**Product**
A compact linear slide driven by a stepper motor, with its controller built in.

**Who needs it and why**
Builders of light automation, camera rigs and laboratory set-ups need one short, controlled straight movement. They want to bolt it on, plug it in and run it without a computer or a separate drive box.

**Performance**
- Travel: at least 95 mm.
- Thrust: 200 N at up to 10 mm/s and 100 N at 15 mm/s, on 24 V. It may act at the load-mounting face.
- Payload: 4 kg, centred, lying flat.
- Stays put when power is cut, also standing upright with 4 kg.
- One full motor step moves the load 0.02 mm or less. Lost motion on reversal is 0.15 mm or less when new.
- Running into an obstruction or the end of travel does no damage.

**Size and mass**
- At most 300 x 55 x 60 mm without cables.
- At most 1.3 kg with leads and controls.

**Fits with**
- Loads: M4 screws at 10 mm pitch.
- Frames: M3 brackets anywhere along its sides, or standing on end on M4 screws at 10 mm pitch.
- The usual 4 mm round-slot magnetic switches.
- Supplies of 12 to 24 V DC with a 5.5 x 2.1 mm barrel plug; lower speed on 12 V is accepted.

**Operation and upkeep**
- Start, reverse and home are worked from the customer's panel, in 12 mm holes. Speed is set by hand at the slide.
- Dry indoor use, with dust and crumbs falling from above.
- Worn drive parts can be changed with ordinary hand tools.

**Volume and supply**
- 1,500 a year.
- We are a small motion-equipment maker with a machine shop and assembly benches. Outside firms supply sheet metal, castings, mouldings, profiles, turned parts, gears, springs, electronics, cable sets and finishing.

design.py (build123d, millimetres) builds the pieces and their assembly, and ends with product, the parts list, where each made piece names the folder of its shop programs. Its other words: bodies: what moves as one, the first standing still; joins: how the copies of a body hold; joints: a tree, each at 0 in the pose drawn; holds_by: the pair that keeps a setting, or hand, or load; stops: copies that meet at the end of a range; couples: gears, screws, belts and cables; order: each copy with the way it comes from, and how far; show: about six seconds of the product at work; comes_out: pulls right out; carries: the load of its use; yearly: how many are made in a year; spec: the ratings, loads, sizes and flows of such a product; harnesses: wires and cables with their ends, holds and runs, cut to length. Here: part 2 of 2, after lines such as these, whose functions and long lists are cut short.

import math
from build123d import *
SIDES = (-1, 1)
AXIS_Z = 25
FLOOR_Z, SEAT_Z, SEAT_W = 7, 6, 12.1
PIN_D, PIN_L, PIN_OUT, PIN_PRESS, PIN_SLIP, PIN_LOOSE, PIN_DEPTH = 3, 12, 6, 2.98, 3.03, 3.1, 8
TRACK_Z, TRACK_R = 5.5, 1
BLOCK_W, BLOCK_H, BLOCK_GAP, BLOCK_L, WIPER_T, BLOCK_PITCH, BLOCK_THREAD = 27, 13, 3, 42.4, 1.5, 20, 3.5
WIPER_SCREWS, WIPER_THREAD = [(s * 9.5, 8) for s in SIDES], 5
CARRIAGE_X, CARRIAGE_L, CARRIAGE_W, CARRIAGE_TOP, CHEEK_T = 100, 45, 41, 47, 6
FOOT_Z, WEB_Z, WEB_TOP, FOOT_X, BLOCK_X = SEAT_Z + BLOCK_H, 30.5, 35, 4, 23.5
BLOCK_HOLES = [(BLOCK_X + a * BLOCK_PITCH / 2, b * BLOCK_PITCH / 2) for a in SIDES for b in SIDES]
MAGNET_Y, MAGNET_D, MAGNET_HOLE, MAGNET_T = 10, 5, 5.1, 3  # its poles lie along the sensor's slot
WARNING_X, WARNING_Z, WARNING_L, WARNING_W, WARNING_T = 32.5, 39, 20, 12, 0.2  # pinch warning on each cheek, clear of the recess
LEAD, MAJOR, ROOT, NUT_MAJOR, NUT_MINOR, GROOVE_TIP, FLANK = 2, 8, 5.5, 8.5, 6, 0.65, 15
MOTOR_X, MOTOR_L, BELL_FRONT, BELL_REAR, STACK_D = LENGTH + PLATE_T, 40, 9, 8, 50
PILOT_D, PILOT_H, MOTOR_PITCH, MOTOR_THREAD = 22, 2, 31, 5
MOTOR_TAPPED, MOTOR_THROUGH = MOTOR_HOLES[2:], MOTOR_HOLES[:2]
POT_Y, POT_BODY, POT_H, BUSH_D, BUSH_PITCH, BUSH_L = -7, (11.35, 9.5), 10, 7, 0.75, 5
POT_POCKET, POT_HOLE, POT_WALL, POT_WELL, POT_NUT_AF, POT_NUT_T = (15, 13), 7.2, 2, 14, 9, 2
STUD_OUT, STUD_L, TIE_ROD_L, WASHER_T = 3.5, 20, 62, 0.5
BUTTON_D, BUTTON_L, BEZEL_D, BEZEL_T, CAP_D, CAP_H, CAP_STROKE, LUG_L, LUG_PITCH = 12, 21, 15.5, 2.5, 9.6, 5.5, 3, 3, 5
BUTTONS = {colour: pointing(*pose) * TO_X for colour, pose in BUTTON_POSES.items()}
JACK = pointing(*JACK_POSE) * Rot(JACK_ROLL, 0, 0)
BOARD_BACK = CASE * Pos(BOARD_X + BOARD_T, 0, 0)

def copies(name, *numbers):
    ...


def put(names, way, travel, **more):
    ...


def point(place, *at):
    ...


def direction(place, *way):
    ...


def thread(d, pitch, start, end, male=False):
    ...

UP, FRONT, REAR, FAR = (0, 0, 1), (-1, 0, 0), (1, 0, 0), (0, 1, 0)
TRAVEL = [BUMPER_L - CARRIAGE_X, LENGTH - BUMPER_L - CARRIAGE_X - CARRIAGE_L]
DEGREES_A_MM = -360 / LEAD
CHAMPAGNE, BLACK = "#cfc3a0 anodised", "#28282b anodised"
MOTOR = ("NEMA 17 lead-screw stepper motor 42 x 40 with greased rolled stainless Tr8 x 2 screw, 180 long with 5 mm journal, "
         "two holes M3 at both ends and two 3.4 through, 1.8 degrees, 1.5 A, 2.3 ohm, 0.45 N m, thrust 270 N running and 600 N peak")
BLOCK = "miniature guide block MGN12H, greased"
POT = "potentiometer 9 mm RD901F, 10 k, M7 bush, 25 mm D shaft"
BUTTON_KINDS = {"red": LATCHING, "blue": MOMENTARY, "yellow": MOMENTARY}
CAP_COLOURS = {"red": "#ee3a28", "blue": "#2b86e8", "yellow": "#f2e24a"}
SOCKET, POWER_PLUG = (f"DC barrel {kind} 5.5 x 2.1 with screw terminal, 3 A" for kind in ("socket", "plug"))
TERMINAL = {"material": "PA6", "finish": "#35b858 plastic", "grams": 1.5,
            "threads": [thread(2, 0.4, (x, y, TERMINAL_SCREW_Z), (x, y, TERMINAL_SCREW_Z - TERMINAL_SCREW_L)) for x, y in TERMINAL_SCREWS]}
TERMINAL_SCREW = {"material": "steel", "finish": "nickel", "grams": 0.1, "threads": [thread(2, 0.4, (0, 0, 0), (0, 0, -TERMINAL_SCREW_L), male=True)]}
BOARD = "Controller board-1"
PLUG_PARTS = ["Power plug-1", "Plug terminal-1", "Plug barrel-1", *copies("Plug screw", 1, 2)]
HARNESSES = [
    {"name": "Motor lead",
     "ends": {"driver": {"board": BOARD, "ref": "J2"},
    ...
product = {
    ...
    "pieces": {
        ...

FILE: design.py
        "Bumper": {"folder": "bumper", "material": "rubber PU", "finish": "#62cdf2 plastic"},
        "Controller case": {"folder": "case", "material": "aluminium 6061-T6", "finish": BLACK},
        "Controller board": {"folder": "board", "material": "FR4", "finish": "green"},
        "Knob": {"folder": "knob", "material": "ABS", "finish": "black plastic"},
        "Rail": {"bought": "miniature guide rail MGN12 x 166", "material": "hardened steel", "finish": "steel", "grams": 108},
        "Guide block": {"bought": BLOCK, "material": "hardened steel", "finish": "steel", "grams": 52,
                        "threads": [thread(3, 0.5, (x - BLOCK_X, y, BLOCK_H), (x - BLOCK_X, y, BLOCK_H - BLOCK_THREAD)) for x, y in BLOCK_HOLES]
                        + [thread(2, 0.4, (s * BLOCK_L / 2, y, z), (s * (BLOCK_L / 2 - WIPER_THREAD), y, z)) for s in SIDES for y, z in WIPER_SCREWS]},
        "Wiper": {"bought": BLOCK, "material": "rubber NBR", "finish": "#b02a26 plastic", "grams": 1},
        "Motor": {"bought": MOTOR, "material": "steel", "finish": "#2e2e2e paint", "grams": 270,
                  "threads": [thread(3, 0.5, (a, y, z), (b, y, z)) for y, z in MOTOR_TAPPED for a, b in ((0, MOTOR_THREAD), (MOTOR_L, MOTOR_L - MOTOR_THREAD))]},
        "Lead screw": {"bought": MOTOR, "material": "stainless steel 304", "finish": "stainless steel", "grams": 66},
        "Motor socket": {"bought": MOTOR, "material": "PA6", "finish": "white plastic", "grams": 1},
        "Bearing inner ring": {"bought": "BEARING 685"},
        "Bearing outer ring": {"bought": "BEARING 685"},
        "Base screw": {"bought": "ISO4762 M4x12", "finish": "stainless steel"},
        "Cover screw": {"bought": "ISO4762 M2.5x12", "finish": "stainless steel"},
        "Rail screw": {"bought": "ISO4762 M3x8", "finish": "stainless steel"},
        "Nut screw": {"bought": "ISO7380 M3x8", "finish": "stainless steel"},
        "Motor screw": {"bought": "ISO4762 M3x6", "finish": "stainless steel"},
        "Block screw": {"bought": "ISO4762 M3x16", "finish": "stainless steel"},
        "Wiper screw": {"bought": "ISO7045 M2x5", "finish": "blackened steel"},
        "Board screw": {"bought": "ISO7045 M2x5"},
        "Sensor screw": {"bought": "ISO4026 M2x4"},
        "Pin": {"bought": f"ISO2338 {PIN_D}x{PIN_L}"},
        "Stud": {"bought": f"ROD M3x{STUD_L}"},
        "Tie rod": {"bought": f"ROD M3x{TIE_ROD_L}"},
        "Washer": {"bought": "ISO7089 M3"},
        "Dome nut": {"bought": "DIN1587 M3"},
        "Magnet": {"bought": f"MAGNET {MAGNET_D}x{MAGNET_T}"},
        "Warning label": {"bought": f"self-adhesive vinyl label {WARNING_L} x {WARNING_W}, hand-crushing warning sign", "material": "PVC", "finish": "#f7c600 plastic", "grams": 0.1},
        "Thermal pad": {"bought": "self-adhesive thermal pad 7 x 10 x 1, 3 W/mK", "material": "silicone", "finish": "grey rubber", "grams": 0.2},
        "Potentiometer": {"bought": POT, "material": "zinc", "finish": "zinc", "grams": 4,
                          "threads": [thread(BUSH_D, BUSH_PITCH, (POT_H, 0, 0), (POT_H + BUSH_L, 0, 0), male=True)]},
        "Potentiometer shaft": {"bought": POT, "material": "aluminium", "finish": "aluminium", "grams": 2},
        "Potentiometer nut": {"bought": "panel nut M7 x 0.75, 9 across flats", "material": "brass", "finish": "nickel", "grams": 0.5,
                              "threads": [thread(BUSH_D, BUSH_PITCH, (0, 0, 0), (0, 0, POT_NUT_T))]},
        "Home sensor": {"bought": "magnetic switch for 4 mm C-slot, NPN, 5 to 30 V", "material": "PBT-GF30", "finish": "black plastic", "grams": 2,
                        "threads": [thread(2, 0.4, (3, 2.5, 0), (3, -2, 0))]},
        **{f"{colour.title()} button": {"bought": kind, "material": "PA6", "finish": "black plastic", "grams": 3,
                                        "threads": [thread(BUTTON_D, 1, (0, 0, 8), (0, 0, BUTTON_L - BEZEL_T), male=True)]} for colour, kind in BUTTON_KINDS.items()},
        **{f"{colour.title()} button nut": {"bought": kind, "material": "PA6", "finish": "black plastic", "grams": 0.5,
                                            "threads": [thread(BUTTON_D, 1, (0, 0, 0), (0, 0, 4.5))]} for colour, kind in BUTTON_KINDS.items()},
        **{f"{colour.title()} cap": {"bought": kind, "material": "ABS", "finish": f"{CAP_COLOURS[colour]} plastic", "grams": 0.5} for colour, kind in BUTTON_KINDS.items()},
        "Power socket": {"bought": SOCKET, "material": "PVC", "finish": "black plastic", "grams": 4},
        "Socket terminal": {"bought": SOCKET, **TERMINAL},
        "Socket screw": {"bought": SOCKET, **TERMINAL_SCREW},
        "Power plug": {"bought": POWER_PLUG, "material": "PVC", "finish": "black plastic", "grams": 3},
        "Plug terminal": {"bought": POWER_PLUG, **TERMINAL},
        "Plug screw": {"bought": POWER_PLUG, **TERMINAL_SCREW},
        "Plug barrel": {"bought": POWER_PLUG, "material": "brass", "finish": "nickel", "grams": 1},
    },
    "bodies": {
        "frame": ["Base-1"],
        "spindle": ["Lead screw-1", "Bearing inner ring-1"],
        "carriage": ["Carriage-1", "Guide block-1", "Lead nut-1", "Magnet-1", *copies("Warning label", 1, 2), *copies("Wiper", 1, 2), *copies("Wiper screw", 1, 2, 3, 4),
                     *copies("Nut screw", 1, 2), *copies("Block screw", 1, 2, 3, 4)],
        "knob": ["Knob-1", "Potentiometer shaft-1"],
        **{f"{colour} cap": [f"{colour.title()} cap-1"] for colour in BUTTONS},
        "plug": PLUG_PARTS,
    },
    "joins": [
        ["Bearing outer ring-1", "End plate-1", "glue"],  # retaining compound
        *[[pin, "Motor plate-1", "press"] for pin in copies("Pin", 1, 2, 3, 4)],
        *[[label, "Carriage-1", "glue"] for label in copies("Warning label", 1, 2)],
        ["Magnet-1", "Carriage-1", "glue"], ["Knob-1", "Potentiometer shaft-1", "press"],
        ["Potentiometer-1", "Controller board-1", "solder"], ["Thermal pad-1", "Controller case-1", "glue"],
        *[[f"Bumper-{n}", "End plate-1" if n < 3 else "Motor plate-1", "press"] for n in (1, 2, 3, 4)],
    ],
    "joints": [
        {"name": "screw", "type": "hinge", "on": "frame", "moves": "spindle", "at": [MOTOR_X, 0, AXIS_Z], "axis": REAR, "range": [DEGREES_A_MM * x for x in TRAVEL[::-1]]},
        {"name": "travel", "type": "slide", "on": "frame", "moves": "carriage", "at": [CARRIAGE_X + BLOCK_X, 0, SEAT_Z + TRACK_Z], "axis": REAR, "range": TRAVEL},
        {"name": "speed", "type": "hinge", "on": "frame", "moves": "knob", "at": point(BOARD_BACK, POT_H, POT_Y, 0), "axis": REAR, "range": [-140, 140],
         "holds_by": ["Potentiometer-1", "Potentiometer shaft-1"]},
        *[{"name": name, "type": "slide", "on": "frame", "moves": f"{colour} cap", "at": point(BUTTONS[colour], 0, 0, BUTTON_L),
           "axis": direction(BUTTONS[colour], 0, 0, -1), "range": [start, start + CAP_STROKE], "holds_by": held}
          for name, colour, start, held in (("run", "red", -CAP_STROKE, ["Red button-1", "Red cap-1"]), ("home", "blue", 0, "hand"), ("reverse", "yellow", 0, "hand"))],
        {"name": "unplug", "type": "slide", "on": "frame", "moves": "plug", "at": point(JACK, 0, 0, 0), "axis": direction(JACK, -1, 0, 0), "range": [0, 8], "comes_out": True},
    ],
    "couples": [{"follows": "travel", "drive": "screw", "ratio": 1 / DEGREES_A_MM, "between": ["Lead nut-1", "Lead screw-1"]}],
    "stops": [{"joint": "travel", "at": TRAVEL[0], "between": ["Carriage-1", "Bumper-1"]},
              {"joint": "travel", "at": TRAVEL[1], "between": ["Carriage-1", "Bumper-3"]}],
    "order": [
        {"put": ["Base-1"]}, put("Rail-1", UP, 30), put(copies("Rail screw", 1, 2, 3, 4), UP, 30),
        # The block comes with its wipers fitted
        {"group": "block", "steps": [{"put": ["Guide block-1", *copies("Wiper", 1, 2)]},
                                     put(copies("Wiper screw", 1, 2), FRONT, 8), put(copies("Wiper screw", 3, 4), REAR, 8)]},
        put("@block", FRONT, 150),
        {"group": "motor plate", "steps": [{"put": ["Motor plate-1"]}, put(copies("Pin", 1, 2, 3, 4), FRONT, 10), put(copies("Bumper", 3, 4), FRONT, 10)]},
        put("@motor plate", REAR, 20), put(copies("Base screw", 3, 4), REAR, 20),
        # The nut is greased and wound on aside, and goes in with the motor through the pilot bore
        {"group": "drive", "steps": [{"put": ["Motor-1", "Lead screw-1", "Motor socket-1"]}, put("Lead nut-1", FRONT, 125, lead=LEAD, at=[0, 0, AXIS_Z])]},
        put("@drive", REAR, 185), put(copies("Motor screw", 1, 2), FRONT, 14), put(copies("Tie rod", 1, 2), REAR, 50),
        # The carriage drops over the nut, whose screws are tightened with the carriage beside the motor
        {"group": "carriage", "steps": [{"put": ["Carriage-1"]}, put("Magnet-1", REAR, 12),
                                        put("Warning label-1", (0, -1, 0), 10), put("Warning label-2", FAR, 10)]},
        put("@carriage", UP, 30), put(copies("Block screw", 1, 2, 3, 4), UP, 35), put(copies("Nut screw", 1, 2), FRONT, 15),
        put("Home sensor-1", FRONT, 175), put("Sensor screw-1", FAR, 10),
        {"put": ["Cover-1"], "path": [[-PIN_OUT - 1, 0, 0], [0, 0, 20]]},
        # The end plate is tightened with the carriage beside it, so that the nut centres the bearing
        {"group": "end plate", "steps": [{"put": ["End plate-1"]}, put(copies("Bumper", 1, 2), REAR, 10),
                                         put(["Bearing inner ring-1", "Bearing outer ring-1"], REAR, 10)]},
        put("@end plate", FRONT, 20), put(copies("Base screw", 1, 2) + copies("Cover screw", 1, 2), FRONT, 20),
        # The potentiometer is soldered last, once its nut and the board's screws are tight
        {"group": "controller", "steps": [{"put": ["Controller case-1"]}, put(["Potentiometer-1", "Potentiometer shaft-1"], FRONT, 45),
                                          put("Potentiometer nut-1", REAR, 25), put("Knob-1", REAR, 15), put("Thermal pad-1", FRONT, 15),
                                          put(BOARD, FRONT, 15), put(copies("Board screw", 1, 2), FRONT, 15)]},
        put(copies("Stud", 1, 2), REAR, 10), put("@controller", REAR, 25),
        put(copies("Washer", 1, 2, 3, 4), REAR, 22), put(copies("Dome nut", 1, 2, 3, 4), REAR, 22),
        *[put([f"{colour.title()} {part}-1" for part in ("button", "button nut", "cap")], direction(place, 0, 0, 1), 30) for colour, place in BUTTONS.items()],
        put(["Power socket-1", "Socket terminal-1", *copies("Socket screw", 1, 2)], direction(JACK, -1, 0, 0), 25),
        put(PLUG_PARTS, direction(JACK, -1, 0, 0), 12),
    ],
    "harnesses": HARNESSES,
    "show": [
        {"move": {"speed": 90}, "seconds": 0.5},
        {"move": {"screw": DEGREES_A_MM * TRAVEL[0]}, "seconds": 2.5},
        {"move": {"reverse": CAP_STROKE}, "seconds": 0.3}, {"move": {"reverse": 0}, "seconds": 0.2},
        {"move": {"screw": 0}, "seconds": 2.5},
    ],
    "carries": [{"on": ["Carriage-1"], "newtons": 50}],
    "spec": {
        "volts": 24, "watts": 30,
        "work": [{"drive": "screw", "by": "motor", "out": "travel", "travel": TRAVEL[1] - TRAVEL[0], "newtons": 230, "rated": 350}],  # running torque at 1.35 A
        "loads": [{"on": "Carriage-1", "newtons": 230, "way": REAR, "at": [CARRIAGE_X + CARRIAGE_L / 2, 0, CARRIAGE_TOP]}],
        "mates": [["Motor plate-1", "NEMA 17 mount"], ["Rail-1", "mini rail 12"], ["Carriage-1", "M4"], ["End plate-1", "M4"]],
    },
}
